**Product:** motor-driven lug butterfly valve for 80 mm water pipes

**Who needs it, and why**
- Heating contractors who shut off boilers and chillers from a plant controller.
- They want one ready-wired unit, and want to unbolt the boiler side while the valve stays on the pipe.

**Use**
- Water with up to 50% glycol, -10 to 120 °C.
- Opens and shuts against 3 bar, also after months idle: at least 35 Nm at the stem.
- A quarter turn takes 30 to 40 s, to avoid water hammer.
- Without power it stays put and can be worked by hand with ordinary tools. Freeing it for this takes one thumb, under 15 N.
- Some circuits must never shut fully: the factory can set a least opening of up to 30°.
- The installer can reverse the signal's sense without opening the housing.

**Strength**
- PN16, shell test 24 bar.
- If one side is drained by mistake, 16 bar on the shut disc must break nothing.

**Must fit**
- EN 1092 PN16 DN80 flanges: 200 mm across, 8 x M16 on 160 mm.
- 46 mm face to face.
- ISO 5211 F05 top with 14 mm square. The drive comes off with the pipe under pressure.
- 30 mm of insulation over the flanges passes below the drive and its fixings.

**Limits**
- Height above pipe axis: 280 mm.
- Reach from the stem along the pipe: 200 mm.
- Width: 200 mm.
- Mass: 7 kg.

**Electrical**
- 100 to 240 V, at most 8 W running, no earth wire, IP54.
- Cold pipes drip: condensate must not collect.

**Business**
- 10,000 a year, factory cost at most 120 euros.
- We machine valves and assemble small drives. We have no gear-cutting machines. Assembly is by hand, and nobody should have to set gear meshes.

## Design

**What the water and the stem ask**

At 3 bar the shut 78 mm disc carries π/4 × 78² × 0.3 = 1.4 kN. With 16 bar on one side it carries 7.6 kN. I expect the valve to need about 25 Nm, and size the drive for 40 Nm to keep a reserve over the 35 Nm asked. A quarter turn in 35 s at that torque is only 1.8 W, so a small motor will do if the gears waste little.

**A valve that stays on one flange**

The body is sand-cast ductile iron with eight lugs tapped M16 right through. The lugs are 38 mm thick, so a bolt from each side has 19 mm of thread. The thinnest ring, at the faces, is about 9 mm thick at a radius of 49.5 mm. At 24 bar it sees 2.4 × 49.5 / 9.1 = 13 MPa.

The seat is a loose EPDM ring, which suits hot water and glycol. A bonded liner would save its grooves, but a worn one would scrap the body. The disc's ball-shaped rim is 0.6 mm a side larger than the seat's free bore. The seat is 49 mm wide in a 46 mm body, so it also serves as both flange gaskets.

One stem runs through the disc, with a bush on each side. Two stub stems would allow a thinner disc in the waterway, but the disc would have to join them. At 7.6 kN each inner bush carries 3.8 kN, or 3,800 / (16 × 15) = 16 MPa. A 6 mm pin drives the disc: 40 Nm across the 16 mm stem gives 2.5 kN on each shear plane, 88 MPa. The stem's worst place in bending is the pin hole. With 16 bar on the disc, the bush's 3.8 kN acts 19 mm outside the boss and gives just over 400 MPa there, so the stem is 420 stainless, hardened and tempered. The disc is investment-cast 304, ground at the rim.

**Room for insulation, and a drive that comes off**

The mounting face stands 158 mm above the pipe axis. The lowest fixings are the stud ends, at 139 mm, which leaves 39 mm over a 100 mm flange radius. A face at 145 mm would leave 26 mm and fail. Two circlips and a washer hold the stem in the neck, so four nuts free the drive while the valve stays tight.

**Forty newton metres from a small motor**

The motor is a bought flat brushless one: 24 V, 12 mN m, 3,000 rpm. Six spur stages give 7,041:1, so 90° takes 1,760 turns, or 35.2 s. Without losses that makes 84 Nm, so 40 Nm needs 47% efficiency, about 88% a stage. If a worm at 50% replaced two stages, the same motor would give about 26 Nm. A larger motor would then eat into the 8 W.

The train lies flat beside the stem. A motor and planetary stages on the stem's axis would be compact in plan, but would block the top of the shaft, where the hand drive belongs.

With no gear cutting in house, every gear comes to shape in a tool. The motor pinion and first gear are moulded plastic, and the slow gears and sector are sintered steel. The sector tooth carries 40 / 0.0495 = 808 N. The five gears between motor and sector turn on bought hardened pins, pressed into one die-cast aluminium base, so its bores set their meshes. The motor's boss fits a bore of the gear plate, which sets the first mesh.

**Where to break the train for hand use**

Sliding the last pinion out of mesh would be simplest for the hand, which would then turn nothing else. But at 808 N and a friction of 0.15, it takes 120 N to move. At the third gear the tooth force is about 50 N at the motor's rated torque. So the second gear slides 5.2 mm down its pin against a spring, leaves the third gear and stays in mesh with the first. Its tooth ends meet the third gear's on the way back, so it is hardened steel, made by metal injection moulding.

An acetal button and rod push it. Pressed down and twisted 10°, the button stays down behind a hook, which leaves both hands free. The lever sits on a 16 mm square and also shows the disc's position. It pulls off, so that a spanner can take its place.

**Stopping without switches**

Limit switches would need cams, wires and setting. A stop ring on the shaft instead meets an end stop, and the controller switches off as current rises and speed falls. At 34 mm radius the stop takes 40 / 0.034 = 1,180 N. An M4 screw clamping with 3 kN would hold only some 450 N by friction, so the stops have toothed keys in slots of the gear plate. One slot lets its stop move 36° in steps of 3°, which sets the least opening.

The plate is 2.5 mm steel. It is also the gear room's lid and steadies four axle tops. It is too thin to hold the shaft's upper bush, so a die-cast housing screwed to it gives the bush 9 mm of seat. The housing's troughs keep the stop nuts in place.

**Dry electronics above a damp gearbox**

Sealing the whole gearbox would trap condensate. The gear room is only closed, with four 2 mm drains in its floor. The board and motor sit in a separate PC-ABS housing with a foam gasket below, sponge cord at the seam, and O-rings at button and direction knob. The motor stands on the gear plate, though, and neither its opening in the housing's floor nor the rod's has a seal yet. Plastic covers and insulated spacing allow a supply without earth. The cable is clamped between two jaws that bear on ribs of its cap, so a pull does not reach the terminal. The knob turns 36° between normal and reversed, from outside.

At 10,000 a year, I expect moulds and die-casting tools to pay for themselves in screws and machining saved. The motor cover snaps on, and two screws back up the snaps.

**Order of assembly**

Bushes, seat and disc go into the body. The stem follows with its O-rings, then neck bush, circlips and pin. In the drive, the base takes pins, shaft, sector and gears from above. The plate comes as a unit with housing, motor and stops. Gear cover, motor base, board, cable cap and knob follow, then the motor cover with its button, and its two screws. Stop ring and lever go on last, and four studs and nuts join drive to valve.

**Check against the brief**

- Torque of 35 Nm: to be tested; it needs 41% gear efficiency.
- Stroke of 30 to 40 s: met, 35.2 s at rated speed.
- Holding without power: to be tested; it relies on the motor's cogging and the seat's grip.
- Hand use: to be tested with a 16 mm spanner, which also turns three of the gears. At 25 Nm the lever alone would need 440 N at 56.5 mm, so it serves only a free disc.
- Release under 15 N: missed when the train has stopped under load. The spring is planned for 5 to 12 N and gives about 10 N as the teeth part; their friction adds 0.15 × 50 = 7.5 N, and the pin's comes on top. A thumb lever must press the button, at a ratio still to be worked out, and latch down itself, since it keeps the thumb from twisting the button. It needs a longer stroke and some of the 26 mm of height to spare.
- Least opening of 30°: met, 36°.
- Reversing from outside: met.
- Shell at 24 bar, and 16 bar on the shut disc: low stress in the body; just over 400 MPa in the stem, without the notch at its pin hole, against a yield point of some 600 MPa; both to be tested.
- Opening and shutting against 3 bar, also after months idle, and the temperature range: to be tested.
- Flanges, face to face and F05 top: met, 8 x M16 on 160 mm, 46 mm, and a 14 mm square.
- Drive off under pressure: met, 16 bar pushes the stem with π/4 × 18² × 1.6 = 407 N, and its circlips bear several kN.
- Boiler side off: the tapped lugs allow it, but no flange then backs the seat on that side, and only a lip, two tongues and the stem hold it; to be tested under pressure.
- Insulation of 30 mm: met, 39 mm.
- Height: met as drawn, 158 + 96 = 254 mm; to be checked with the thumb lever.
- Reach: met, 181 mm to the end of the cable guard. The lever reaches 66 mm.
- Width: met, 173 mm over the lugs.
- Mass: met, 6.05 kg.
- 8 W, IP54 and insulation: to be tested; for IP54, the openings for motor and rod must first get seals.
- Condensate: drains provided, but surface tension can hold 4 × 0.072 / (9,810 × 0.002) = 0.015 m of water over a 2 mm hole. They must be wider, then tested.
- Cost: not costed; parts, tools and assembly must be priced against the 120 euros before release. Sensing the stops by current, shaped gears and bought pins serve it; the thumb lever and the cover screws add to it.

I accept three weak spots. The stops cannot be trimmed finer than 3°. Their small teeth want a fine-blanking tool. The sliding gear's pin is held only at its foot: its neighbours' 53 N at 14 mm and 15 N at 10 mm bend it to 340 MPa at most, which hardened steel bears. A motor cover held by snaps alone would be a fourth, which I don't accept: levering it off may strain its snap arms, and mains lies behind it. A cover that has been off is renewed, but someone will put an old one back, so two 2.9 mm screws hold it too, at the price of some assembly time. They sit in ears on the long sides, outside the sponge cord, as the board leaves no room for them inside.

The model that follows doesn't have the thumb lever, the seals at motor and rod or the wider drains yet. I won't release it for production until they are in.

design.py (build123d, millimetres) builds the pieces and their assembly, and ends with product, the parts list, where each made piece names the folder of its shop programs. Its other words: bodies: what moves as one, the first standing still; joins: how the copies of a body hold; joints: a tree, each at 0 in the pose drawn; after: joints that move first; stops: copies that meet at the end of a range; couples: gears, screws, belts and cables; followers: pushed along until they touch; springs: their two ends; cables: drawn only; order: each copy with the way it comes from, and how far; show: about six seconds of the product at work; stands: false if it is held, hung or bolted down; mounted: what a wall, door or bench holds; along: threaded on before the wire is fixed; yearly: how many are made in a year; spec: the ratings, loads, sizes and flows of such a product; turn: leaves its place by turning; harnesses: wires and cables with their ends, holds and runs, cut to length. Part 1 of 2:

FILE: design.py
"""Lug butterfly valve DN80 PN16 with a 40 Nm open/close actuator."""
import math

from build123d import *


# Valve. Body, seat and disc are drawn with the pipe along z and the stem along y.
FOOT, TOP = 96, 158  # from the pipe's axis to the foot and to the mounting face
FACE = 46  # EN 558 series 20
LUG_PCD, LUGS, LUG_THREAD = 160, 8, 16  # EN 1092-2 PN16 DN80
LUG_R, LUG_W, LUG_FLARE = 12.5, 38, 5
RING_R, WEB_W, NECK_W, PAD_AT, PAD_H = 59.5, 30, 28, 116, 16.3
F05_D, F05_T, F05_PCD, F05_HOLE, F05_SPIGOT, F05_RECESS = 65, 11, 50, 7, 35, 3  # ISO 5211 F05
SQUARE, STEM_PROUD = 14, 13  # ISO 5211 parallel square
COLLAR_D, COLLAR_H = 37, 2  # left under the flange inside the nuts' seat
SEAT_OD, SEAT_W, SEAT_MOUTH, LIP_D, LIP_Z = 94, 49, 81, 98.6, 19
TONGUE_D, TONGUE_Z = 98, (11, 15)  # two tongues key the seat into grooves of the body
DISC_D, DISC_RIM, DISC_T, DISC_BOSS, DISC_END = 78, 5, 8, 22, 36.3
RIM_R, END_R = 1.5, 1  # on the disc's edges that enter the rubber
SQUEEZE, SEAT_FIT = 0.6, 0.3  # of the seat by the disc and by the body, a side
STEM_D, JOURNAL_D, GLAND_D, PLAY = 16, 18, 17.8, 0.05
STEM_END, GLAND = -63, (108, 127)
ORING_AT, ORING_GROOVE, ORING_W = (113, 121), 14.7, 2.8
BORE_END, TOP_BUSH_AT, INNER_BUSH_AT = -65, 128.5, 48
CLIP_BORE, CLIP_FLOOR, WASHER_AT, WASHER_T = 30, 149.2, 150.7, 1.5
CLIP_T, CLIP_SLOT, SHAFT_GROOVE, BORE_GROOVE = 1.2, 1.3, 17, 31.4  # DIN 471 18 and DIN 472 30
PIN_D, PIN_L, PIN_AT, LEAD_IN = 6, 24, 27, 0.7

# Actuator. Heights count from the mounting face, x and y from the stem.
MOUNT = FOOT + TOP
FRONT_X, STEP_X, REAR_X, FRONT_Y, REAR_Y = 37.7, -75.5, -142, 61.7, 59.5
REAR_CORNERS = ((-126.5, REAR_Y), (-140, 35), (REAR_X, 27))
FRONT_Z, REAR_Z, COLUMN_Z, CASE_TOP, WALL = 24, 29, 35.5, 54.5, 2.5
PLATE_Z, PLATE_T, NOSE_R = 49.5, 2.5, 43.5
PLATE_TOP = PLATE_Z + PLATE_T
TICK_R, TICK_W, TICK_DEPTH, TICKS = (42, 43.5), 1, 0.3, range(90, 130, 3)
SHAFT_D, BUSH_OD, BUSH_PAD, BUSH_FLANGE = 25, 28, 27, 1.5
BUSH_L, HOUSING_D, HOUSING_Z, HOUSING_TOP, TROUGH_Z = 11.5, 35, 46.5, 56.5, 43.7
HUB_D, HUB_FLATS, HUB_Z, HUB_TOP = 30, 26, BUSH_PAD + BUSH_FLANGE, HOUSING_Z - BUSH_FLANGE - 0.4
SHAFT_END, SOCKET_DEPTH, PILOT_D, PILOT_DEPTH = 0, 16, 14.5, 20
STUD_DEPTH, POST_DEPTH, UNDER_THREAD, WELL_Z = 14, 10, 3, 3
LEVER_SQUARE, LEVER_CORNERS, SQUARE_Z, LEVER_Z, LEVER_TOP = 16, 22, HOUSING_TOP + 0.3, 64, 77
LEVER_R, LEVER_W, ARM_L, ARM_W, LEVER_HUB, POCKET_W = 26, 47, 56.5, 19, 26.5, 4
CATCH_Z, CATCH_W, CATCH_D = 73.2, 2, 21  # groove for the lever's barbs
RING_CLIP_Z, PEG_AT = LEVER_Z - 1.6, (0, -19)  # DIN 471 22 over the stop ring, and the peg that keys the lever
BARB_Z = CATCH_Z + 0.3
STOP_R, STOP_RADII, STOP_ARC, STOP_TOP, STOP_ANGLES = 34, (28, 40), 26, 57.5, (231, 372)
STOP_SEAT = STOP_TOP - 1.2
SLOT_W, SLOT_PITCH, SLOT_TOOTH, SLOTS = 5, 3, 1.3, ((219, 279), (357, 384))
NUT_RADII, NUT_ARC, NUT_T = (30, 38.5), 20, 4
UNIT_X, UNIT_L, UNIT_W, UNIT_WALL, SEAM, UNIT_TOP = -92.5, 92, 64, 2.2, 72.5, 94
UNIT_FLOOR = CASE_TOP + WALL
LIP_TOP, CORD_D, CORD_GAP = SEAM + 2, 1.5, 1  # sponge cord, and the gap that it seals
RELIEF, FLOOR_GASKET_T = 0.7, 1  # under the motor base
CAP_X, CAP_Y, CAP_W, CAP_Z, CABLE_Z, CABLE_D = (-147, -122.5), 15, 26, (64, 95), 78, 7
CLAMP_X, CLAMP_L, CLAMP_W, JAW_H, JAW_EAR, CLAMP_SCREW = -137.3, 21.6, 7, 6.5, 3.5, 7.2
BUTTON_Z, STROKE, ROD_D = 92, 5.2, 6
ROD_COLLAR, ROD_WAIST, ROD_TOP, ROD_NECK, ROD_GLAND, GLAND_TOP, WELL_FLOOR = 80.6, 76, 85.9, 4.1, 6.6, 88.2, 86
LOCK, LOCK_WAY, LOCK_R, LOCK_T, LOCK_TOOTH = 10, -50, (10, 13), 2.2, 0.8  # degrees that the button twists to lock, and the rod's arm
KNOB_AT, KNOB_D = (-56, -15.5), 10
KNOB_COLLAR, KNOB_GLAND, SHELF_Z, GASKET_T = UNIT_TOP - UNIT_WALL - 2.2, 12.4, 88.1, 3
SKIRT_R, DETENT = (5.6, 6.8), 36  # the knob's skirt, and the switch's step
SNAP_Y, SNAP_Z = 16, 65
BOARD_Z, BOARD_T, SWITCH_H = 70, 1.6, 3
MOTOR_D, MOTOR_H, MOTOR_PCD, MOTOR_SHAFT, LEAD_WAY = 32, 16, 22, 2.5, -100

# Gear train, from the motor on: 7041 to 1, so that 3000 rpm gives 90 degrees in 35 s
MODULES, WHEELS, PINION, SHIFT = (0.5, 0.5, 0.6, 0.8, 1, 1.5), (42, 51, 54, 51, 54, 66), 12, 0.3
BEARINGS = (-46, -8, 61, 121, 195, 190)  # direction from each wheel to its pinion
SECTOR_TEETH, SECTOR_TOP, PINION_Z = 21, 37.7, (45, 49)
AXLES = {1: (3, 26, 35.6), 2: (3, 26, 33), 3: (3, 26, 32), 4: (4, 30, 32), 5: (6, 35, 27)}  # pin, its length, top of its boss
AXLE_TOP, GEAR_TOP = PLATE_TOP - 0.5, PLATE_Z - 0.4
GEAR_PLAY, MOULDED_PLAY, PIN_PRESS = 0.06, 0.15, 0.03
WHEEL_Z = {1: (45, 48), 2: (41.5, 44.3), 3: (45.2, 48.8), 4: (32.5, 36.5), 5: (38.5, 44)}
SPRING_D, SPRING_WIRE, SPRING_Z, SPRING_TOP = 7, 0.6, REAR_Z + WALL, WHEEL_Z[2][0] - 0.5
SPRING_L = SPRING_TOP - SPRING_Z
RATIO = math.prod(teeth / PINION for teeth in WHEELS)


def polar(r, angle, origin=(0, 0)):
    return origin[0] + r * math.cos(math.radians(angle)), origin[1] + r * math.sin(math.radians(angle))


def both(*points):
    """The points, then their mirror images about x, in order round an outline."""
    return [*points, *[(x, -y) for x, y in reversed(points)]]


AT, PHASE = {6: (0, 0)}, {6: BEARINGS[5] - 45}  # axis and turn of each gear: 0 is the motor, 6 the sector
for n in range(5, -1, -1):
    AT[n] = polar(MODULES[n] * (WHEELS[n] + PINION) / 2, BEARINGS[n], AT[n + 1])
    PHASE[n] = (BEARINGS[n] + 180 + (180 + WHEELS[n] * (BEARINGS[n] - PHASE[n + 1])) / PINION) % 360
STUDS = [polar(F05_PCD / 2, 45 + 90 * k) for k in range(4)]
DRAINS, DRAIN_D = both((-29, 27), (25, 27)), 2  # for condensate, one in each pocket of the well
HOUSING_SCREWS = [polar(22.5, 60 + 120 * k) for k in range(3)]
MOTOR_SCREWS = [polar(MOTOR_PCD / 2, BEARINGS[0] + side, AT[0]) for side in (-90, 90)]
PLATE_SCREWS, DOWEL, CASE_SCREWS = both((24.5, 38), (-123, 14)), (AT[5][0], 40), both((-67, 47.5), (-119, 47))
UNIT_SCREWS, BOARD_SCREWS = both((-55, 24), (-117, 24)), [(-129, -23), (-104, 24), (-79, 25), (-64, -24)]
COVER_SCREWS, EAR_Z = [(-105, 36), (-85, -36)], (62, 76)  # outside the sponge cord; the ears meet at the seam
COLUMNS = both((38.3, 47.5), (0.5, 62.3), (-40.5, 62.3), (-51.3, 62.3))
UP = (Align.CENTER, Align.CENTER, Align.MIN)


def outline(points, radius=0, inset=0):
    """A polygon with rounded corners, drawn in by inset."""
    with BuildSketch() as shape:
        Polygon(*points, align=None)
        if inset:
            offset(amount=-inset, kind=Kind.INTERSECTION)
        if radius:
            fillet(shape.vertices(), radius)
    return shape.sketch


def rect(x0, x1, y0, y1, radius=0):
    return outline([(x0, y0), (x1, y0), (x1, y1), (x0, y1)], radius)


def circle(d, at=(0, 0)):
    return Pos(*at) * Face(Wire.make_circle(d / 2))


def drafted(sketch, z0, z1, angle=0):
    """The sketch extruded from z0 to z1; its sides lean in by angle on the way."""
    solids = [Solid.extrude(Pos(0, 0, z0) * face, (0, 0, z1 - z0)) for face in sketch.faces()]
    if angle:
        start = Plane((0, 0, z0), z_dir=(0, 0, z1 - z0))
        solids = [s.draft([f for f in s.faces() if abs(f.normal_at().Z) < 0.01], start, angle) for s in solids]
    return solids[0] if len(solids) == 1 else Compound(solids)


def turned(*profile):
    """Points (r, z) revolved about z."""
    return Solid.revolve(Face(Wire.make_polygon([(r, 0, z) for r, z in profile])), 360, Axis.Z)


def along_x(points, x0, x1):
    """Points (y, z) extruded along x."""
    return Plane.YZ * drafted(outline(points), x0, x1)


def arc_band(r0, r1, a0, a1, radius=0):
    with BuildSketch() as band:
        with BuildLine():
            inner, outer = CenterArc((0, 0), r0, a0, a1 - a0), CenterArc((0, 0), r1, a0, a1 - a0)
            Line(inner @ 0, outer @ 0)
            Line(inner @ 1, outer @ 1)
        make_face()
        if radius:
            fillet(band.vertices(), radius)
    return band.sketch


def teeth(module, count, shift, backlash=0.1):
    """A 20 degree involute gear with round roots and a tooth on +x; backlash in modules."""
    alpha, pitch = math.radians(20), module * count / 2
    base, tip, root = pitch * math.cos(alpha), pitch + module * (1 + shift), pitch - module * (1.25 - shift)
    involute = lambda a: math.tan(a) - a
    half = lambda r: math.degrees((math.pi / 2 + 2 * shift * math.tan(alpha) - backlash / 2) / count + involute(alpha) - involute(math.acos(base / r)))
    start, step, arcs = max(base, root + 0.3 * module), 360 / count, []
    flank = (start, (start + tip) / 2, tip)
    for a in (k * step for k in range(count)):
        rise, fall = [polar(r, a - half(r)) for r in flank], [polar(r, a + half(r)) for r in reversed(flank)]
        arcs += [rise, (rise[2], polar(tip, a), fall[0]), fall, (fall[2], polar(root, a + step / 2), polar(start, a + step - half(start)))]
    return Face(Wire([Edge.make_three_point_arc(*arc) for arc in arcs]))


# ---- Valve
def body_casting():
    """The body before machining, parted across the pipe."""
    flank, reach = polar(LUG_R, 90 - LUG_FLARE, (LUG_PCD / 2, 0)), 32
    root = (flank[0] - reach, flank[1] + reach * math.tan(math.radians(LUG_FLARE)))
    neck_top = TOP - F05_T + 2
    with BuildPart() as body:
        with BuildSketch(mode=Mode.PRIVATE) as star:
            Circle(RING_R)
            with PolarLocations(0, LUGS, 180 / LUGS):
                Polygon(*both(flank, root), align=None)
            with PolarLocations(LUG_PCD / 2, LUGS, 180 / LUGS):
                Circle(LUG_R)
            fillet([v for v in star.vertices() if abs(math.hypot(v.X, v.Y) - RING_R) < 0.01 and abs(v.Y) > 1], 3)
        add(drafted(star.sketch, 0, LUG_W / 2, 1))  # draft from the middle plane
        fillet(body.edges().group_by(Axis.Z)[-1], 1.2)
        add(drafted(circle(2 * RING_R - 1.4), LUG_W / 2 - 2, FACE / 2, 2))
        with BuildSketch(mode=Mode.PRIVATE) as web:
            add(outline([(28, -83), (28, 83), (22, 83.5), (12, 87.5), (-12, 87.5), (-22, 83.5), (-28, 83), (-28, -83), (-22, -83.5), (-12, -87.5), (12, -87.5), (22, -83.5)]))
            add(rect(-9, 9, -FOOT, neck_top))
        add(drafted(web.sketch, 0, WEB_W / 2, 1))
        neck = drafted(rect(-NECK_W / 2, NECK_W / 2, -FOOT, neck_top), 0, NECK_W / 2, 1)
        add(neck.fillet(7.5, neck.edges().group_by(Axis.Z)[-1].filter_by(Axis.Y)))
        mirror(about=Plane.XY)
        add(drafted(rect(-NECK_W / 2, NECK_W / 2, PAD_AT - NECK_W / 2, PAD_AT + NECK_W / 2), 0, PAD_H, 1))  # pad for the type plate
    return body.part


def make_valve_body():
    stem = Plane.XZ.rotated((180, 0, 0))  # z along the stem
    with BuildPart() as body:
        add(body_casting())
        add(stem * drafted(circle(F05_D), TOP - F05_T, TOP))
        add(stem * drafted(circle(COLLAR_D), TOP - F05_T - COLLAR_H, TOP - F05_T))
        recess, groove = LIP_D / 2 + 0.2, WASHER_AT + WASHER_T
        add(turned((0, -FACE), (recess, -FACE), (recess, -LIP_Z), (SEAT_OD / 2, -LIP_Z), (SEAT_OD / 2, LIP_Z), (recess, LIP_Z), (recess, FACE), (0, FACE)), mode=Mode.SUBTRACT)
        add([drafted(circle(TONGUE_D), side * TONGUE_Z[0], side * TONGUE_Z[1]) for side in (1, -1)], mode=Mode.SUBTRACT)
        with PolarLocations(LUG_PCD / 2, LUGS, 180 / LUGS):
            Hole(LUG_THREAD / 2)
        steps = [(JOURNAL_D, BORE_END, TOP), (JOURNAL_D + 2, TOP_BUSH_AT, TOP), (CLIP_BORE, CLIP_FLOOR, TOP), (BORE_GROOVE, groove, groove + CLIP_SLOT), (F05_SPIGOT + 0.1, TOP - F05_RECESS, TOP)]
        add([stem * drafted(circle(d), z0, z1) for d, z0, z1 in steps], mode=Mode.SUBTRACT)
        add(stem * drafted(circle(JOURNAL_D + 2 * LEAD_IN), TOP_BUSH_AT, TOP_BUSH_AT - 2, 30), mode=Mode.SUBTRACT)  # leads the O-rings in
        add([stem * drafted(circle(F05_HOLE, at), TOP - F05_T - 1, TOP) for at in STUDS], mode=Mode.SUBTRACT)
    return body.part


def make_seat():
    bore, back, half, flat = DISC_D / 2 - SQUEEZE, SEAT_OD / 2 + SEAT_FIT, SEAT_W / 2, DISC_END - 1.5 * SQUEEZE
    tongue = [(back, TONGUE_Z[1]), *[(TONGUE_D / 2 + SEAT_FIT, z) for z in reversed(TONGUE_Z)], (back, TONGUE_Z[0])]
    side = [(bore, 4), (SEAT_MOUTH / 2, half), (LIP_D / 2 - 0.5, half), (LIP_D / 2, half - 0.5), (LIP_D / 2, LIP_Z), (back, LIP_Z), *tongue]
    with BuildPart() as seat:
        add(turned(*both(*side)))
        with Locations(Rot(90, 0, 0), Rot(-90, 0, 0)):
            add(turned((0, flat), (15, flat), (23, SEAT_MOUTH / 2), (0, SEAT_MOUTH / 2)))  # presses on the disc's boss
        Cylinder(SEAT_OD / 2 + 5, SEAT_W, mode=Mode.INTERSECT)
        Cylinder(STEM_D / 2 - SQUEEZE, 2 * SEAT_OD, rotation=(90, 0, 0), mode=Mode.SUBTRACT)  # grips the stem
    return seat.part


def disc_casting(stock=0):
    r, end = DISC_D / 2 + stock, DISC_END + 2 * stock
    edge = math.sqrt(r**2 - (DISC_RIM / 2) ** 2)
    with BuildPart() as plate:
        with BuildSketch(Plane.XZ) as section:
            with BuildLine():
                Polyline((edge, DISC_RIM / 2), (10, DISC_T / 2), (0, DISC_T / 2), (0, -DISC_T / 2), (10, -DISC_T / 2), (edge, -DISC_RIM / 2))
                ThreePointArc((edge, -DISC_RIM / 2), (r, 0), (edge, DISC_RIM / 2))  # the rim is part of a ball
            make_face()
            fillet(section.vertices().group_by(Axis.X)[-1], RIM_R)
        revolve()
        Box(2 * DISC_D, 2 * end, DISC_D, mode=Mode.INTERSECT)
    shapes = [plate.solid(), Rot(90, 0, 0) * drafted(circle(DISC_BOSS), -end, end)]
    with BuildPart() as disc:
        add(shapes if stock else [shape.fillet(END_R, shape.faces().filter_by(Plane.XZ).edges()) for shape in shapes])
    return disc.part


def make_disc():
    with BuildPart() as disc:
        add(disc_casting())
        Cylinder(STEM_D / 2, DISC_D, rotation=(90, 0, 0), mode=Mode.SUBTRACT)
        with Locations((0, PIN_AT)):
            Hole((PIN_D - PIN_PRESS) / 2)
    return disc.part


def make_stem():  # hardened and tempered, so that it bears 16 bar on the shut disc
    low, high, gland, top = (STEM_D - PLAY) / 2, (JOURNAL_D - PLAY) / 2, GLAND_D / 2, TOP + STEM_PROUD
    with BuildPart() as stem:
        add(turned((0, STEM_END), (low - 1, STEM_END), (low, STEM_END + 2), (low, GLAND[0] - 2), (gland, GLAND[0]), (gland, GLAND[1]), (high, GLAND[1] + 1), (high, top - 1), (high - 1, top), (0, top)))
        grooves = [(ORING_GROOVE, z - ORING_W / 2, z + ORING_W / 2) for z in ORING_AT] + [(SHAFT_GROOVE, WASHER_AT - CLIP_SLOT, WASHER_AT)]
        add([turned((d / 2, z0), (JOURNAL_D, z0), (JOURNAL_D, z1), (d / 2, z1)) for d, z0, z1 in grooves], mode=Mode.SUBTRACT)
        with BuildSketch(Plane.XY.offset(TOP - 2)):
            Circle(JOURNAL_D)
            Rectangle(SQUARE - PLAY, SQUARE - PLAY, mode=Mode.SUBTRACT)
        extrude(amount=STEM_PROUD + 2, mode=Mode.SUBTRACT)
        with Locations((0, 0, PIN_AT)):
            Cylinder((PIN_D - PIN_PRESS) / 2, JOURNAL_D, rotation=(0, 90, 0), mode=Mode.SUBTRACT)
    return stem.part


def make_stem_washer():
    with BuildPart() as washer:
        Cylinder(CLIP_BORE / 2 - 0.15, WASHER_T, align=UP)
        Hole(JOURNAL_D / 2 + 0.2)
    return washer.part


# ---- Gearbox
def rear_notch():
    """The slot for an anti-rotation bracket, with a lip at its foot."""
    side = [(3.8, REAR_Z - 1), (3.8, REAR_Z + 1.5), (5, REAR_Z + 1.5), (5, PLATE_TOP - 1)]
    return Plane.YZ * drafted(outline(side + [(-y, z) for y, z in reversed(side)]), REAR_X - 1, REAR_X + 5, 0.6)


def nose_opening():
    return (circle(2 * NOSE_R + 2.6) & rect(30, 50, -40, 40)) + rect(30, FRONT_X + 0.6, -25.3, 25.3)


def case_room(inset):
    side = [(FRONT_X, FRONT_Y), (STEP_X, FRONT_Y), (STEP_X, REAR_Y), *REAR_CORNERS, (REAR_X, 5), (REAR_X + 5, 5)]
    return outline(both(*side), 0.8, inset)


def base_plan(inset):
    side = [(FRONT_X, REAR_Y), REAR_CORNERS[0], (REAR_X + 5, 40)]
    with BuildSketch() as plan:
        add(outline(both(*side), 0, inset))
        Circle(NOSE_R + 3.6 - inset)  # room for the trough of an end stop
        fillet(plan.vertices(), 3)
    return plan.sketch


def under_rear():
    return drafted(rect(2 * REAR_X, STEP_X, -90, 90), FRONT_Z, REAR_Z, 4)


def base_well():
    return rect(-35, 31, -32.2, 32.2, 4)


def base_casting(stock=0):
    front, rear = FRONT_Z + WALL, REAR_Z + WALL
    with BuildPart() as base:
        add(drafted(base_plan(2.8), FRONT_Z, PLATE_Z, 1))  # the plate lies on this wall all round and shuts the gear room
        add(under_rear(), mode=Mode.SUBTRACT)
        add(drafted(base_plan(5.3), PLATE_Z, rear, 2), mode=Mode.SUBTRACT)
        add(drafted(base_plan(5.3 + 0.9) & rect(STEP_X + 3, 50, -70, 70), rear, front, 3), mode=Mode.SUBTRACT)
    with BuildPart() as pedestal:
        for z, x0, x1, y in ((0.5, -38, 35.3, 49.7), (FRONT_Z, -61, FRONT_X - 0.3, 52.5)):
            with BuildSketch(Plane.XY.offset(z)):
                add(rect(x0, x1, -y, y))
        loft()
        add([drafted(rect(*pocket, 3), 0, FRONT_Z, 1.5) for pocket in ((-35, 32.7, 34.2, 47.2), (-35, 32.7, -47.2, -34.2), (-80, -37.6, -47.2, 47.2))], mode=Mode.SUBTRACT)
        add(drafted(circle(F05_D), 1, -stock, 10))  # ISO 5211 F05 face and spigot
        add(drafted(circle(F05_SPIGOT - 0.1 + 1.4 * stock), -stock, 0.5 - F05_RECESS, 4 * stock))
    with BuildPart() as casting:
        add([base.part, pedestal.part])
        add(drafted(base_well(), front, WELL_Z, 1.5), mode=Mode.SUBTRACT)
        add(drafted(circle(37), WELL_Z, BUSH_PAD + stock, 1.5))
        add([drafted(circle(11.8, at), WELL_Z, STUD_DEPTH + 6, 1.5) for at in STUDS])
        add([Rot(0, 0, a) * drafted(rect(-reach, reach, -half, half), WELL_Z, top, 1.5) for a, reach, half, top in ((45, 25, 2.8, 19), (-45, 25, 2.8, 19), (90, 33, 1.8, FRONT_Z))])
        add(drafted(rect(-36, 32, -1.8, 1.8), WELL_Z, FRONT_Z, 1.5))
        floor = lambda at: rear if at[0] < STEP_X else front
        add([drafted(circle(8.6, at), floor(at), PLATE_Z, 1) for at in [*PLATE_SCREWS, DOWEL]])
        add([drafted(circle(9, at), front, rear, 3) for at in CASE_SCREWS if floor(at) == front])
        for n, (d, length, top) in AXLES.items():
            middle = min(floor(AT[n]), top) - 1
            boss = SPRING_D - 2 * SPRING_WIRE - 0.2 if n == 2 else d + 5  # the release gear's centres its spring
            add([drafted(circle(boss, AT[n]), middle, top + stock, 2), drafted(circle(d + 5, AT[n]), middle, AXLE_TOP - length, 2)])
    return casting.part


def blind_hole(d, core, depth):
    """Tapped or reamed to the depth, and drilled a little further."""
    drilled = depth + UNDER_THREAD
    return turned((0, 0), (d / 2, 0), (d / 2, depth), (core / 2, depth), (core / 2, drilled), (0, drilled + 0.3 * core))


def make_gear_base():
    with BuildPart() as base:
        add(base_casting())
        for d, places in [(BUSH_OD, [(0, 0)]), (4, CASE_SCREWS), (DRAIN_D, DRAINS)] + [(AXLES[n][0] - PIN_PRESS, [AT[n]]) for n in AXLES]:
            with Locations(*places):
                Hole(d / 2)
        add([Pos(*at) * blind_hole(6, 5, STUD_DEPTH) for at in STUDS], mode=Mode.SUBTRACT)  # ISO 5211 F05
        for at, d, core in [(at, 4, 3.3) for at in PLATE_SCREWS] + [(DOWEL, 4 - PIN_PRESS, 3.8)]:
            add(Pos(*at, PLATE_Z) * Rot(180, 0, 0) * blind_hole(d, core, POST_DEPTH), mode=Mode.SUBTRACT)
    return base.part


def window():
    return outline(both((32, 43), (18, 44.5), (14, 50.5), (-33, 50.5), (-42.5, 23.5)), 1)


def motor_opening():  # its notch passes the motor's leads
    return Pos(*AT[0]) * Rot(0, 0, LEAD_WAY) * (circle(MOTOR_D + 1) + rect(0, MOTOR_D / 2 + 5, -5.5, 5.5, 1.5))


def make_gear_cover():
    pad = CASE_TOP + 1.5
    with BuildPart() as cover:
        front = rect(STEP_X, FRONT_X, -FRONT_Y, FRONT_Y, 0.8)
        rear = outline(both((0, REAR_Y), *REAR_CORNERS), 3)
        brow = drafted(rear, COLUMN_Z, CASE_TOP, 0.6)
        add([drafted(front, COLUMN_Z, FRONT_Z, 0.6), drafted(front, COLUMN_Z, CASE_TOP, 0.6), drafted(rear, COLUMN_Z, REAR_Z, 0.6)])
        add(brow.fillet(2, brow.edges().group_by(Axis.Z)[-1]))
        add(rear_notch(), mode=Mode.SUBTRACT)
        add(drafted(circle(2 * NOSE_R + 7.6) & rect(30, 50, -40, 40), COLUMN_Z, FRONT_Z, 0.6))  # a band round the nose ties both sides
        add([drafted(circle(9.8, at), COLUMN_Z, pad, 0.6) for at in COLUMNS if at[0] > 0])  # take accessories
        for side in (1, -1):
            add(drafted(rect(-56.2, -36, side * 56, side * 67.2, 4.4), COLUMN_Z, pad, 0.6))
            add(drafted(rect(-47.6, -44.2, side * 61.8, side * 65, 1), COLUMN_Z, pad - 2.5, 0.6), mode=Mode.SUBTRACT)
        for x0, x1, y0, y1 in ((-55.9, -36.3, 51.5, 61.3), (-4, 5, 50.6, 61.3), (29, 37.3, 43.1, 52)):
            add([drafted(rect(x0, x1, side * y0, side * y1), CASE_TOP, pad, 2) for side in (1, -1)])
        add(drafted(case_room(2.2), FRONT_Z, PLATE_TOP, 0.6), mode=Mode.SUBTRACT)
        add([drafted(circle(3.6, at), pad, COLUMN_Z + 2.5, 0.6) for at in COLUMNS], mode=Mode.SUBTRACT)
        add(drafted(window(), pad + 1, PLATE_TOP, 1), mode=Mode.SUBTRACT)
        add(drafted(nose_opening(), FRONT_Z, PLATE_TOP, 0.6), mode=Mode.SUBTRACT)  # for the plate's nose
        add(drafted(rect(28, 45, -3.5, 21), pad, PLATE_Z, 1), mode=Mode.SUBTRACT)  # for the open stop
        add([drafted(rect(34, 35.6, y0, y1), CASE_TOP, CASE_TOP - 1, 2) for y0, y1 in ((-39, -5.5), (23, 39))], mode=Mode.SUBTRACT)
        for side in (1, -1):
            add(drafted(outline([(34.5, side * 54), (34.5, side * 58.5), (30, side * 58.5)], 0.5), CASE_TOP, CASE_TOP - 1.2, 2), mode=Mode.SUBTRACT)
            add(drafted(circle(10, (-121, side * 51)), CASE_TOP, CASE_TOP - 0.4, 10), mode=Mode.SUBTRACT)
        for at in CASE_SCREWS:
            add(drafted(circle(7.6, at), PLATE_TOP, REAR_Z + WALL, 0.6))
            add(drafted(circle(3, at), REAR_Z + WALL, PLATE_TOP - 1, 0.5), mode=Mode.SUBTRACT)
        add(drafted(motor_opening(), PLATE_TOP, CASE_TOP), mode=Mode.SUBTRACT)
        for d, places in ((ROD_D + 1.5, [AT[2]]), (2.9, UNIT_SCREWS), (9, PLATE_SCREWS[1:3])):
            with Locations(*places):
                Hole(d / 2)
    return cover.part


def plate_plan():
    return base_plan(3.6)


def toothed_slot(a0, a1, play=0):
    """Outline of a slot for an end stop, or of the key that lies in it; its teeth are on the outer edge."""
    inner, outer, count = STOP_R - SLOT_W / 2 + play, STOP_R + SLOT_W / 2 - play, round((a1 - a0) / SLOT_PITCH)
    edge = [polar(outer + SLOT_TOOTH * (k % 2), a0 + k * SLOT_PITCH / 2) for k in range(2 * count + 1)]
    with BuildSketch() as slot:
        with BuildLine():
            Polyline(polar(inner, a0), *edge, polar(inner, a1))
            CenterArc((0, 0), inner, a0, a1 - a0)
        make_face()
    return slot.sketch


# The large axle in its hole and the dowel in its slot locate the plate; the other axles have play
PLATE_FITS = [(8.03, AT[0]), (AXLES[5][0] + 0.03, AT[5])]
AXLE_HOLES = [(AXLES[n][0] + 0.1, AT[n]) for n in (1, 3, 4)]
PLATE_BORE, DOWEL_SLOT = HOUSING_D + 0.03, (5.5, 4.03)
PLATE_HOLES = [(ROD_D + 0.4, AT[2]), *[(3.4, at) for at in MOTOR_SCREWS], *[(4.5, at) for at in PLATE_SCREWS], *[(8, at) for at in CASE_SCREWS]]
PLATE_THREADS = [(2.5, at) for at in UNIT_SCREWS] + [(3, at) for at in HOUSING_SCREWS]


def make_gear_plate():
    with BuildPart() as plate:
        with BuildSketch():
            add(plate_plan())
            add([toothed_slot(*slot) for slot in SLOTS], mode=Mode.SUBTRACT)
            add([circle(d, at) for d, at in [(PLATE_BORE, AT[6]), *PLATE_FITS, *AXLE_HOLES, *PLATE_HOLES, *PLATE_THREADS]], mode=Mode.SUBTRACT)
            with Locations(DOWEL):
                SlotOverall(*DOWEL_SLOT, rotation=90, mode=Mode.SUBTRACT)
        extrude(amount=PLATE_T)
        with BuildSketch(Plane.XY.offset(PLATE_T)):
            with Locations(*[Rot(0, 0, a) * Pos(sum(TICK_R) / 2, 0) for a in TICKS]):
                SlotCenterToCenter(TICK_R[1] - TICK_R[0], TICK_W)
        extrude(amount=-TICK_DEPTH, mode=Mode.SUBTRACT)
    return plate.part


def troughs(wall=0):
    return [arc_band(NUT_RADII[0] - 0.5 - wall, NUT_RADII[1] + 0.5 + wall, a0 - 1 - 1.5 * wall, a1 + 1 + 1.5 * wall, 1 + wall) for a0, a1 in SLOTS]


def housing_casting(stock=0):
    with BuildPart() as housing:
        add(drafted(circle(2 * NUT_RADII[0] + 2) & rect(-40, 40, -40, NUT_RADII[0]), PLATE_Z, HOUSING_Z, 2))  # the gate is trimmed at the flat
        add([drafted(trough, PLATE_Z, TROUGH_Z - 2, 2) for trough in troughs(2)])
        add([drafted(trough, PLATE_Z, TROUGH_Z, 4) for trough in troughs()], mode=Mode.SUBTRACT)
        add(drafted(circle(HOUSING_D + 2.4 * stock), PLATE_Z, HOUSING_TOP, 4 * stock))
        r = BUSH_OD / 2 - stock
        add(turned((0, HOUSING_Z), (BUSH_OD / 2 + 1, HOUSING_Z), (r, HOUSING_Z + 1 + stock), (r - stock, HOUSING_TOP), (0, HOUSING_TOP)), mode=Mode.SUBTRACT)
    return housing.part


def make_bush_housing():
    """Holds the upper bush over its length; its troughs shut the stop slots off from the gears and keep the nuts."""
    with BuildPart() as housing:
        add(housing_casting())
        with Locations(*HOUSING_SCREWS):
            Hole(1.7, PLATE_TOP)
    return housing.part


def make_output_shaft():
    r, hub, corner, catch = (SHAFT_D - PLAY) / 2, HUB_D / 2, LEVER_CORNERS / 2, CATCH_D / 2
    with BuildPart() as shaft:
        add(turned((0, SHAFT_END), (r - 0.5, SHAFT_END), (r, SHAFT_END + 0.5), (r, HUB_Z), (hub, HUB_Z), (hub, HUB_TOP), (r, HUB_TOP), (r, SQUARE_Z), (corner, SQUARE_Z),
                   (corner, LEVER_TOP - 1), (corner - 0.6, LEVER_TOP), (0, LEVER_TOP)))
        add([turned((catch, z), (r, z), (r, z + w), (catch, z + w)) for z, w in ((CATCH_Z, CATCH_W), (RING_CLIP_Z, CLIP_SLOT))], mode=Mode.SUBTRACT)
        with BuildSketch(Plane.XY.offset(SQUARE_Z)):
            Circle(HUB_D)
            Rectangle(LEVER_SQUARE, LEVER_SQUARE, rotation=45, mode=Mode.SUBTRACT)
        extrude(amount=LEVER_TOP, mode=Mode.SUBTRACT)
        Box(2 * HUB_D, HUB_FLATS - PLAY, 2 * LEVER_TOP, mode=Mode.INTERSECT)  # drives the sector
        add(drafted(rect(-0.5, 0.5, -hub, hub), LEVER_TOP - 0.5, LEVER_TOP), mode=Mode.SUBTRACT)  # lies as the disc does
        add(turned((0, 0), (PILOT_D / 2, 0), (PILOT_D / 2, PILOT_DEPTH), (0, PILOT_DEPTH + 0.3 * PILOT_D)), mode=Mode.SUBTRACT)
        Box(SQUARE + PLAY, SQUARE + PLAY, SOCKET_DEPTH, align=UP, mode=Mode.SUBTRACT)  # ISO 5211 socket
    return shaft.part


def make_sector():
    span = 180 * SECTOR_TEETH / WHEELS[5]
    with BuildPart() as sector:
        with BuildSketch(Plane.XY.offset(HUB_Z)):
            add(teeth(MODULES[5], WHEELS[5], -SHIFT), rotation=PHASE[6])
            Polygon(*[polar(r, PHASE[6] + a) for r, a in ((18, -120), (46, -span), (70, -span), (70, 0), (70, span), (46, span), (18, 120))], align=None, mode=Mode.INTERSECT)
            Circle(21)
            with PolarLocations(33, 3, PHASE[6] - 35, 105):
                Circle(6.5, mode=Mode.SUBTRACT)
        extrude(amount=SECTOR_TOP - HUB_Z)
        add(drafted(circle(HUB_D + 7), SECTOR_TOP, HUB_TOP))
        add(drafted(circle(HUB_D + 0.2) & rect(-HUB_D, HUB_D, -HUB_FLATS / 2 - 0.08, HUB_FLATS / 2 + 0.08), HUB_Z, HUB_TOP), mode=Mode.SUBTRACT)
    return sector.part


def compound_gear(n, pinion, *hubs, backlash=0.1, play=GEAR_PLAY):
    """Gear n: a wheel, a pinion between two heights, and hubs (diameter, from, to, draft) that take the end play."""
    with BuildPart() as gear:
        add(drafted(teeth(MODULES[n - 1], WHEELS[n - 1], -SHIFT, backlash), *WHEEL_Z[n]))
        add(drafted(teeth(MODULES[n], PINION, SHIFT, backlash), *pinion))
        for d, *reach in hubs:
            add(drafted(circle(d), *reach))
        Hole((AXLES[n][0] + play) / 2, PLATE_TOP)
    return gear.part


def make_first_gear():
    pin, _, foot = AXLES[1]
    low = WHEEL_Z[2][1] - STROKE - 0.8  # the release gear stays in this mesh all through its stroke
    with BuildPart() as gear:
        add(compound_gear(1, (low, WHEEL_Z[1][0]), (7, WHEEL_Z[1][1], GEAR_TOP, 10), (5.04, low, foot, 1), backlash=0.2, play=MOULDED_PLAY))
        add([drafted(circle(pin + MOULDED_PLAY), z0, z1, -1) for z0, z1 in ((low, foot), (WHEEL_Z[1][0], GEAR_TOP))], mode=Mode.SUBTRACT)
    return gear.part


def make_release_gear():
    top, root = WHEEL_Z[3][1], 3.4
    with BuildPart() as gear:
        add(compound_gear(2, (WHEEL_Z[2][1], top), (5.9, top, PLATE_Z), backlash=0.2))  # the hub runs on the rod's foot
        add(turned((root, top), (root + 2, top), (root + 2, top - 1)), mode=Mode.SUBTRACT)  # leads the teeth into mesh
    return gear.part


def make_third_gear():
    return compound_gear(3, (AXLES[3][2], WHEEL_Z[3][0]), (8, WHEEL_Z[3][1], GEAR_TOP, 10))


def make_fourth_gear():
    return compound_gear(4, (WHEEL_Z[4][1], GEAR_TOP), (9, WHEEL_Z[4][0], AXLES[4][2], 10))


def make_fifth_gear():
    return compound_gear(5, (AXLES[5][2], WHEEL_Z[5][0]), (12, WHEEL_Z[5][1], GEAR_TOP))


def flatted_shaft(play=0):
    return circle(MOTOR_SHAFT + play) & rect(-2, 0.9 + play / 2, -2, 2)


def make_motor_pinion():
    with BuildPart() as pinion:
        add(drafted(teeth(MODULES[0], PINION, SHIFT, 0.2) - flatted_shaft(-0.04), *PINION_Z))  # pressed on; the flat drives it
    return pinion.part


def make_release_spring():
    with BuildPart() as spring:
        Cylinder(SPRING_D / 2, SPRING_L, align=UP)
        Hole(SPRING_D / 2 - SPRING_WIRE)
    return spring.part


def stop_keys():
    return [toothed_slot(a, a + 2 * SLOT_PITCH, 0.15) & arc_band(*STOP_RADII, a + 0.3, a + 2 * SLOT_PITCH - 0.3) for a in (2 * SLOT_PITCH, -4 * SLOT_PITCH)]


def make_end_stop():
    with BuildPart() as stop:
        with BuildSketch(Plane.XY.offset(PLATE_TOP)) as block:
            add(arc_band(*STOP_RADII, -STOP_ARC / 2, STOP_ARC / 2))
            fillet(block.vertices(), 0.8)
        extrude(amount=STOP_TOP - PLATE_TOP)
        add([drafted(key, PLATE_TOP - 2, PLATE_TOP) for key in stop_keys()])
        add(drafted(circle(9, (STOP_R, 0)), STOP_TOP, STOP_SEAT, 12), mode=Mode.SUBTRACT)
        with Locations((STOP_R, 0)):
            Hole(2.15, STOP_TOP)
    return stop.part


def make_stop_nut():  # its trough keeps it from turning or falling
    with BuildPart() as nut:
        with BuildSketch():
            add(arc_band(*NUT_RADII, -NUT_ARC / 2, NUT_ARC / 2, 0.8))
        extrude(amount=NUT_T)
        with Locations((STOP_R, 0)):
            Hole(2)
    return nut.part


def serrations():
    return outline([polar(24.5 - k % 2, 3 * k) for k in range(120)])


def make_stop_ring():
    shut, wide = STOP_ANGLES[0] + STOP_ARC / 2, STOP_ANGLES[1] - STOP_ARC / 2 - 90
    rim, low = STOP_RADII[0] - 1, CASE_TOP + 0.5
    with BuildPart() as ring:
        with BuildSketch(Plane.XY.offset(low)):
            Circle(rim)
            add(arc_band(20, STOP_RADII[1], shut, shut + 12))
            Polygon(polar(20, shut + 12), polar(STOP_RADII[1], shut + 12), polar(33, wide), polar(20, wide), align=None)
        extrude(amount=STOP_TOP - low)
        add(drafted(circle(2 * rim - 1), STOP_TOP, STOP_TOP + 2.2, 35))  # low enough for one punch
        add(drafted(serrations(), STOP_TOP, LEVER_Z))
        add(drafted(circle(40), low, SQUARE_Z), mode=Mode.SUBTRACT)  # clears the bush's housing
        add([drafted(pocket, LEVER_Z, RING_CLIP_Z, 8) for pocket in (outline([polar(17, 22.5 + a) for a in range(0, 360, 45)]), circle(3.6, PEG_AT))], mode=Mode.SUBTRACT)  # take the circlip and the lever's peg
        add(drafted(lever_square(0.2), low, LEVER_Z), mode=Mode.SUBTRACT)
    return ring.part


def lever_square(play, corners=LEVER_CORNERS):
    half = (LEVER_SQUARE + play) / 2
    return Rot(0, 0, 45) * rect(-half, half, -half, half) & circle(corners + play)


def lever_plan(inset=0):
    with BuildSketch() as plan:
        add(circle(2 * LEVER_R) & rect(-LEVER_W / 2, LEVER_W / 2, -ARM_L, LEVER_W / 2))
        with Locations((0, -ARM_L / 2)):
            SlotCenterToCenter(ARM_L, ARM_W, rotation=90)
        fillet([v for v in plan.vertices() if abs(abs(v.X) - ARM_W / 2) < 0.01 and -30 < v.Y < 0], 12)
        if inset:
            offset(amount=-inset)
    return plan.sketch


def rim_cores(more=0):
    return [Rot(0, 0, a) * rect(19.2 - more, 21.4 + more, y - 2.6 - more, y + 2.6 + more, 0.8) for a in range(0, 360, 90) for y in (-8, 8)]


def make_hand_lever():
    arm_top, wall = LEVER_TOP - 2, 2.6
    hollow = (lever_plan(wall) - circle(2 * LEVER_R)) & rect(-12, 12, -70, -20)
    with BuildSketch() as pockets:
        RectangleRounded(LEVER_HUB + 2 * POCKET_W, LEVER_HUB + 2 * POCKET_W, 2)
        RectangleRounded(LEVER_HUB, LEVER_HUB, 3, mode=Mode.SUBTRACT)
        with PolarLocations(17, 4):
            Rectangle(10, 10.8, mode=Mode.SUBTRACT)
            RectangleRounded(7.6, 6.8, 1)
    tip, root, top = CATCH_D / 2 + 0.1, LEVER_CORNERS / 2 + 0.4, CATCH_Z + CATCH_W - 0.5
    barb = turned((tip, top), (root, top + 0.8), (root, BARB_Z - 0.5), (tip, BARB_Z + 0.8))  # sloped both ways: the lever pulls off with about 10 N
    with BuildPart() as lever:
        add(drafted(lever_plan(), LEVER_Z, LEVER_TOP, 0.7))
        add(turned((LEVER_R - 0.8, LEVER_TOP), (LEVER_R + 3, arm_top), (80, arm_top - 1), (80, LEVER_TOP)), mode=Mode.SUBTRACT)
        add(drafted(pockets.sketch, LEVER_TOP, LEVER_Z + wall, 0.7), mode=Mode.SUBTRACT)
        add(drafted(Rot(0, 0, 45) * lever_square(0.6), LEVER_TOP, LEVER_Z + wall, 0.7), mode=Mode.SUBTRACT)  # makes a star of the square
        add([drafted(core, LEVER_Z, arm_top - wall - 0.5, 1) for core in (hollow, *rim_cores())], mode=Mode.SUBTRACT)
        add([drafted(lever_square(0.2), BARB_Z, z, -0.6) for z in (LEVER_Z, LEVER_TOP)], mode=Mode.SUBTRACT)
        add(drafted(circle(3, PEG_AT), LEVER_Z, RING_CLIP_Z + 0.2, 3))
        with PolarLocations(0, 2):  # two corners of the square are sprung fingers with barbs
            add(drafted(rect(7, 16, -3, 3) - rect(6, 12.1, -1.2, 1.2), LEVER_TOP, LEVER_Z + 1.6, 0.6), mode=Mode.SUBTRACT)
            add(barb & drafted(rect(9, 12, -1.1, 1.1), LEVER_Z, LEVER_TOP))
    return lever.part


# ---- Motor unit
def unit_plan(inset=0):
    return rect(UNIT_X - UNIT_L / 2 + inset, UNIT_X + UNIT_L / 2 - inset, inset - UNIT_W / 2, UNIT_W / 2 - inset, max(3.2 - inset, 0.6))


def cap_room(play=0.15):
    return rect(CAP_X[0], CAP_X[1] + play, CAP_Y - CAP_W / 2 - play, CAP_Y + CAP_W / 2 + play)


def cover_ears():
    """Plans of the ears for the cover's screws, from the unit's middle out; the hollow is cut afterwards."""
    return [rect(x - 3.5, x + 3.5, 0, 1.1 * y, 2) for x, y in COVER_SCREWS]


def at_snaps(shape):
    """A shape drawn at the rear wall's outside, x inward, put at both snaps."""
    return [Pos(UNIT_X, 0) * Rot(0, 0, a) * Pos(-UNIT_L / 2, -SNAP_Y) * shape for a in (0, 180)]


def snap_recess():
    return drafted(rect(2.1, 3.7, -5.5, 5.5), CASE_TOP, SNAP_Z, 0.7)


def snap_shapes(points, z0, z1):
    """Points (x, z) as a catch at both snaps, narrowing from z0 to z1."""
    return at_snaps(Rot(90, 0, 0) * drafted(outline(points), -6, 6) & drafted(rect(0, 6, -5, 5), z0, z1, 0.6))


def button_plan(play=0):
    x = AT[2][0]
    return outline([(x - 5.5, 10.5), (x + 5.5, 10.5), (x + 7.8, UNIT_W / 2), (x - 7.8, UNIT_W / 2)], 1, -play)


def well_plan(play):  # wider than the button, which twists in it
    x = AT[2][0]
    return outline([(x - 7, 9.7), (x + 5.4, 9.7), (x + 10.1, UNIT_W / 2 + 1), (x - 7.9, UNIT_W / 2 + 1)], 1, -play)


def make_motor_base():
    rear = UNIT_X - UNIT_L / 2
    with BuildPart() as base:
        add(drafted(unit_plan(), SEAM, CASE_TOP, 0.7))
        add(drafted(unit_plan(1.2), SEAM, LIP_TOP, 1))  # lip
        add([drafted(ear, SEAM, EAR_Z[0], 0.7) for ear in cover_ears()])
        add([drafted(circle(2.4, at), SEAM, SEAM - 8, 0.5) for at in COVER_SCREWS], mode=Mode.SUBTRACT)
        add(drafted(unit_plan(UNIT_WALL - 0.05), LIP_TOP, UNIT_FLOOR, 0.7), mode=Mode.SUBTRACT)
        add(drafted(rect(rear - 5, -117.5, -40, 40) + unit_plan(1.35), CASE_TOP, CASE_TOP + RELIEF, 5), mode=Mode.SUBTRACT)
        add(drafted(cap_room(0.35), SEAM + 3, CAP_Z[0] - 0.1, 1), mode=Mode.SUBTRACT)
        add(drafted(rect(rear - 0.5, rear + 1, -25, -23.8), SEAM, 63, 0.7))
        add(Pos(rear, -8.5) * Rot(90, 0, 0) * drafted(outline([(1, 61), (-1.8, 61), (-1.8, 62), (1, 66)]), -2, 2))  # lug for a cable tag
        add([drafted(circle(6.4, at), CASE_TOP + RELIEF, CASE_TOP, 5) for at in UNIT_SCREWS])  # feet, which set the gasket's squeeze
        rib = CLAMP_X + CLAMP_W / 2 + 0.1
        add(drafted(Pos(rib, CAP_Y) * (rect(0, 1.8, -9, 9) + rect(0, 6, -0.9, 0.9)), UNIT_FLOOR, CABLE_Z - CABLE_D / 2 - 0.6, 0.5))  # backs the cap's flange and the cable clamp
        add(snap_shapes([(1.8, SNAP_Z), (3.05, SNAP_Z), (3, SNAP_Z + 1), (1.8, SNAP_Z + 4)], SNAP_Z, SEAM))
        add(at_snaps(snap_recess()), mode=Mode.SUBTRACT)
        add([drafted(circle(6.4, at), UNIT_FLOOR, BOARD_Z, 0.7) for at in BOARD_SCREWS])
        add([drafted(circle(2.4, at), BOARD_Z, UNIT_FLOOR + 0.5, 0.5) for at in BOARD_SCREWS], mode=Mode.SUBTRACT)
        add(drafted(circle(ROD_D + 5.5, AT[2]), UNIT_FLOOR, 64, 0.7))
        add(drafted(circle(ROD_D + 0.7, AT[2]), CASE_TOP, 64, -7), mode=Mode.SUBTRACT)  # a funnel leads the rod to its axle
        add(drafted(motor_opening(), CASE_TOP, UNIT_FLOOR), mode=Mode.SUBTRACT)
        with Locations(*UNIT_SCREWS):
            Hole(1.45)
    return base.part


def make_floor_gasket():  # seals the motor base on the gear cover, and shuts the tool's slots under the catches
    with BuildPart() as gasket:
        with BuildSketch():
            add(unit_plan(1.45))
            add(unit_plan(4.7), mode=Mode.SUBTRACT)
        extrude(amount=FLOOR_GASKET_T)
    return gasket.part


def unit_roof(inset):
    """The cover's shape, with its long top edges bevelled."""
    side = [(UNIT_W / 2 + 1, SEAM - 1), (UNIT_W / 2 + 1, UNIT_TOP - 2.4 - inset), (UNIT_W / 2 - 8, UNIT_TOP - inset)]
    roof = Plane.YZ * drafted(outline(side + [(-y, z) for y, z in reversed(side)]), 2 * REAR_X, 0)
    return drafted(unit_plan(inset), SEAM, UNIT_TOP, 0.7) & roof


def make_motor_cover():
    rear, gland, hook = UNIT_X - UNIT_L / 2, KNOB_COLLAR - 0.8, ROD_COLLAR + LOCK_TOOTH - STROKE + 0.2
    with BuildPart() as cover:
        add(unit_roof(0))
        fillet([e for e in cover.edges() if e.bounding_box().min.Z > SEAM + 5 and abs(abs(e.center().Y) - UNIT_W / 2 + 8) > 0.1], 0.8)
        add(drafted(rect(rear - 0.5, rear + 1, -25, -1), SEAM, SEAM + 2.5, 1))
        add([drafted(ear, SEAM, EAR_Z[1], 0.7) for ear in cover_ears()])  # screws hold the cover even if its snap arms are strained
        add([drafted(circle(3.4, at), EAR_Z[1], SEAM - 1, 0.5) for at in COVER_SCREWS], mode=Mode.SUBTRACT)
        add(unit_roof(UNIT_WALL), mode=Mode.SUBTRACT)
        add(drafted(unit_plan(1.05), SEAM, LIP_TOP + CORD_GAP, 1), mode=Mode.SUBTRACT)  # takes the lip and the cord
        add([drafted(slot, SEAM, SEAM + 1, 3) for slot in (rect(rear + UNIT_L - 2, 0, SNAP_Y - 14, SNAP_Y - 8), rect(rear + 5, rear + 11, UNIT_W / 2 - 2, UNIT_W))], mode=Mode.SUBTRACT)  # for a screwdriver, to lever it off
        add(drafted(well_plan(2), UNIT_TOP, WELL_FLOOR - 2, 0.7) & unit_roof(0.5))
        add(drafted(well_plan(0.3), UNIT_TOP, WELL_FLOOR, 1), mode=Mode.SUBTRACT)
        with Locations(Pos(*AT[2]) * Rot(0, 0, LOCK_WAY)):  # the rod's gland, whose ends stop the button, and the hook of the lock
            r = ROD_GLAND / 2
            add([drafted(circle(ROD_GLAND + 3), WELL_FLOOR - 1, z, 1) for z in (ROD_COLLAR, GLAND_TOP)])
            add(turned((0, ROD_COLLAR), (r, ROD_COLLAR), (r, GLAND_TOP - 0.5), (r + 0.3, GLAND_TOP), (0, GLAND_TOP)), mode=Mode.SUBTRACT)
            side = [(-1.3, WELL_FLOOR - 1), (-2.1, hook), (-2.4, hook), (-3.8, hook + LOCK_TOOTH), (-4.4, WELL_FLOOR - 1)]  # its flank turns the rising rod straight
            add(along_x(side, 0, 20) & drafted(rect(*LOCK_R, -6, 0), WELL_FLOOR, hook, 0.6))
        add(drafted(cap_room(2.3), UNIT_TOP, SHELF_Z + GASKET_T - 1.1, 0.7) & unit_roof(0.5))  # presses on the cap's gasket
        add(drafted(rect(rear + 1.5, rear + 9, CAP_Y + SHELF_Y[0] - 2.4, CAP_Y + SHELF_Y[0] - 0.1), UNIT_TOP - 1, SHELF_Z + 0.2, 0.7))  # hard stop over the cap
        add(drafted(circle(KNOB_GLAND + 3.6, KNOB_AT), UNIT_TOP - 1, gland, 1))  # gland of the knob's O-ring, with a lead-in
        add([drafted(circle(KNOB_GLAND, KNOB_AT), gland, UNIT_TOP - UNIT_WALL), drafted(circle(KNOB_GLAND + 1, KNOB_AT), gland, gland + 1, 30)], mode=Mode.SUBTRACT)
        add(drafted(cap_room(0.15), UNIT_TOP, SEAM, -0.6), mode=Mode.SUBTRACT)
        for x in (-77.5, -72.7, -62.8, -51.5):  # grooves for clip-on accessories
            for side in (1, -1):
                add(drafted(rect(x - 1.7, x + 1.7, side * 30.6, side * 34), UNIT_TOP, 87.5, 0.7), mode=Mode.SUBTRACT)
                add(drafted(rect(x - 1, x + 1, side * 31.4, side * 34), 87.5, 80, 0.7), mode=Mode.SUBTRACT)
                add(along_x([(side * y, z) for y, z in ((32.5, 76), (30.9, 77.6), (30.9, 81.5), (32.5, 81.6))], x - 1.2, x + 1.2), mode=Mode.SUBTRACT)
        with Locations((-88, 6.5, UNIT_TOP + 7.5)):
            Sphere(8, mode=Mode.SUBTRACT)
        with Locations(KNOB_AT):
            Hole(KNOB_D / 2 + 0.15)
        barb = [(3.15, SNAP_Z - 0.05), (2.4, SNAP_Z - 0.15), (2.4, SNAP_Z - 1), (3.3, SNAP_Z - 2.5), (4.35, SNAP_Z - 2.5)]  # its back slopes 8 degrees: it lets go to a tool, not to a hand
        root = [(4.7, UNIT_TOP - 1.5), (2.2, UNIT_TOP - 1.5), (2.2, LIP_TOP + CORD_GAP), (2.4, SEAM), (3.15, SEAM)]
        add(snap_shapes(root + barb, UNIT_TOP, SNAP_Z - 3))  # snap arms
    return cover.part


def make_release_button():
    side = [(10, BUTTON_Z), (33, BUTTON_Z), (33, UNIT_TOP + 2), (23, UNIT_TOP + 2), (10, UNIT_TOP)]
    with BuildPart() as button:
        add(drafted(button_plan(), BUTTON_Z, UNIT_TOP + 2, 1.5))
        add(along_x(side, 2 * REAR_X, 0), mode=Mode.INTERSECT)
        x = AT[2][0]
        add(drafted(rect(x - 5, x + 5, 24.5, 30, 1), BUTTON_Z, BUTTON_Z + 2, 2), mode=Mode.SUBTRACT)
        with Locations(AT[2]):  # room for the gland, ribs that guide, the O-ring's neck, and a peg for the weld
            stop = GLAND_TOP + STROKE
            add(drafted(circle(ROD_GLAND + 3.5), BUTTON_Z, stop, 2), mode=Mode.SUBTRACT)
            add([drafted(Rot(0, 0, a) * rect(-3.15, 3.15, -0.6, 0.6), stop, ROD_TOP + 2, 0.5) for a in (0, 90)])
            add([drafted(circle(ROD_NECK), ROD_TOP, stop, -0.5), drafted(circle(3.34), ROD_TOP, ROD_TOP - 4, 0.5)])
    return button.part

def make_release_rod():  # pressed right down and twisted, the tooth on its arm drops behind the cover's hook
    r, top, under = ROD_D / 2, ROD_COLLAR, ROD_COLLAR - LOCK_T
    with BuildPart() as rod:
        add(turned((0, PLATE_Z), (r - 0.35, PLATE_Z), (r - 0.1, PLATE_Z + 0.5), (r + 0.2, under), (r + 0.2, top), (r + 0.15, ROD_TOP - 0.2), (r, ROD_TOP), (0, ROD_TOP)))
        add(drafted(circle(ROD_GLAND + 3) + outline([(0, -4.5), (8.5, -1.5), (LOCK_R[1], -1.5), (LOCK_R[1], 1.5), (0, 4.5)]), top, under, -1))
        add(along_x([(-1.5, top), (-1.5, top + LOCK_TOOTH), (-1.2, top + LOCK_TOOTH), (0.2, top)], *LOCK_R))
        add(turned((0, PLATE_Z), (1.8, PLATE_Z), (1.55, ROD_WAIST), (1.68, ROD_TOP), (0, ROD_TOP)), mode=Mode.SUBTRACT)
    return rod.part


SWITCH_Z = BOARD_Z + BOARD_T


def make_direction_knob():
    (inner, outer), under, tip = SKIRT_R, KNOB_COLLAR, SWITCH_Z + SWITCH_H + 0.3
    stem = [(0, tip), (1.3, tip), (1.6, under + 1.6), (3.4, under + 1.6), (3.5, under - 1.5)]
    skirt = [(inner - 0.3, under - 2.2), (inner, SWITCH_Z), (outer, SWITCH_Z), (outer - 0.2, under - 1.3), (6.05, under - 1.3), (6, under)]  # stands on the board, round the switch
    with BuildPart() as knob:
        add(turned(*stem, *skirt, (KNOB_D / 2, under), (KNOB_D / 2 - 0.04, UNIT_TOP - 0.3), (KNOB_D / 2 - 0.3, UNIT_TOP), (0, UNIT_TOP)))
        add(drafted(rect(-1.1, 1.1, -0.45, 0.45), tip, tip - 1.4, 1))  # blade
        add(drafted(arc_band(*SKIRT_R, -DETENT, 0), SWITCH_Z, BOARD_Z, 1))  # a tab meets the board's edge in both settings
        add([drafted(rect(-x, x, -y, y), UNIT_TOP, UNIT_TOP - 1.5, 3) for x, y in ((0.55, 3.2), (2, 0.55))], mode=Mode.SUBTRACT)
    return knob.part


CAP_PART = UNIT_X - UNIT_L / 2 + UNIT_WALL + CORD_GAP + 0.1 - CAP_X[0]  # the cap's flange, from its outer face
SHELF_Y, GRIP_R, GRIP_L = (-14.8, 14.3), 6, 3.5
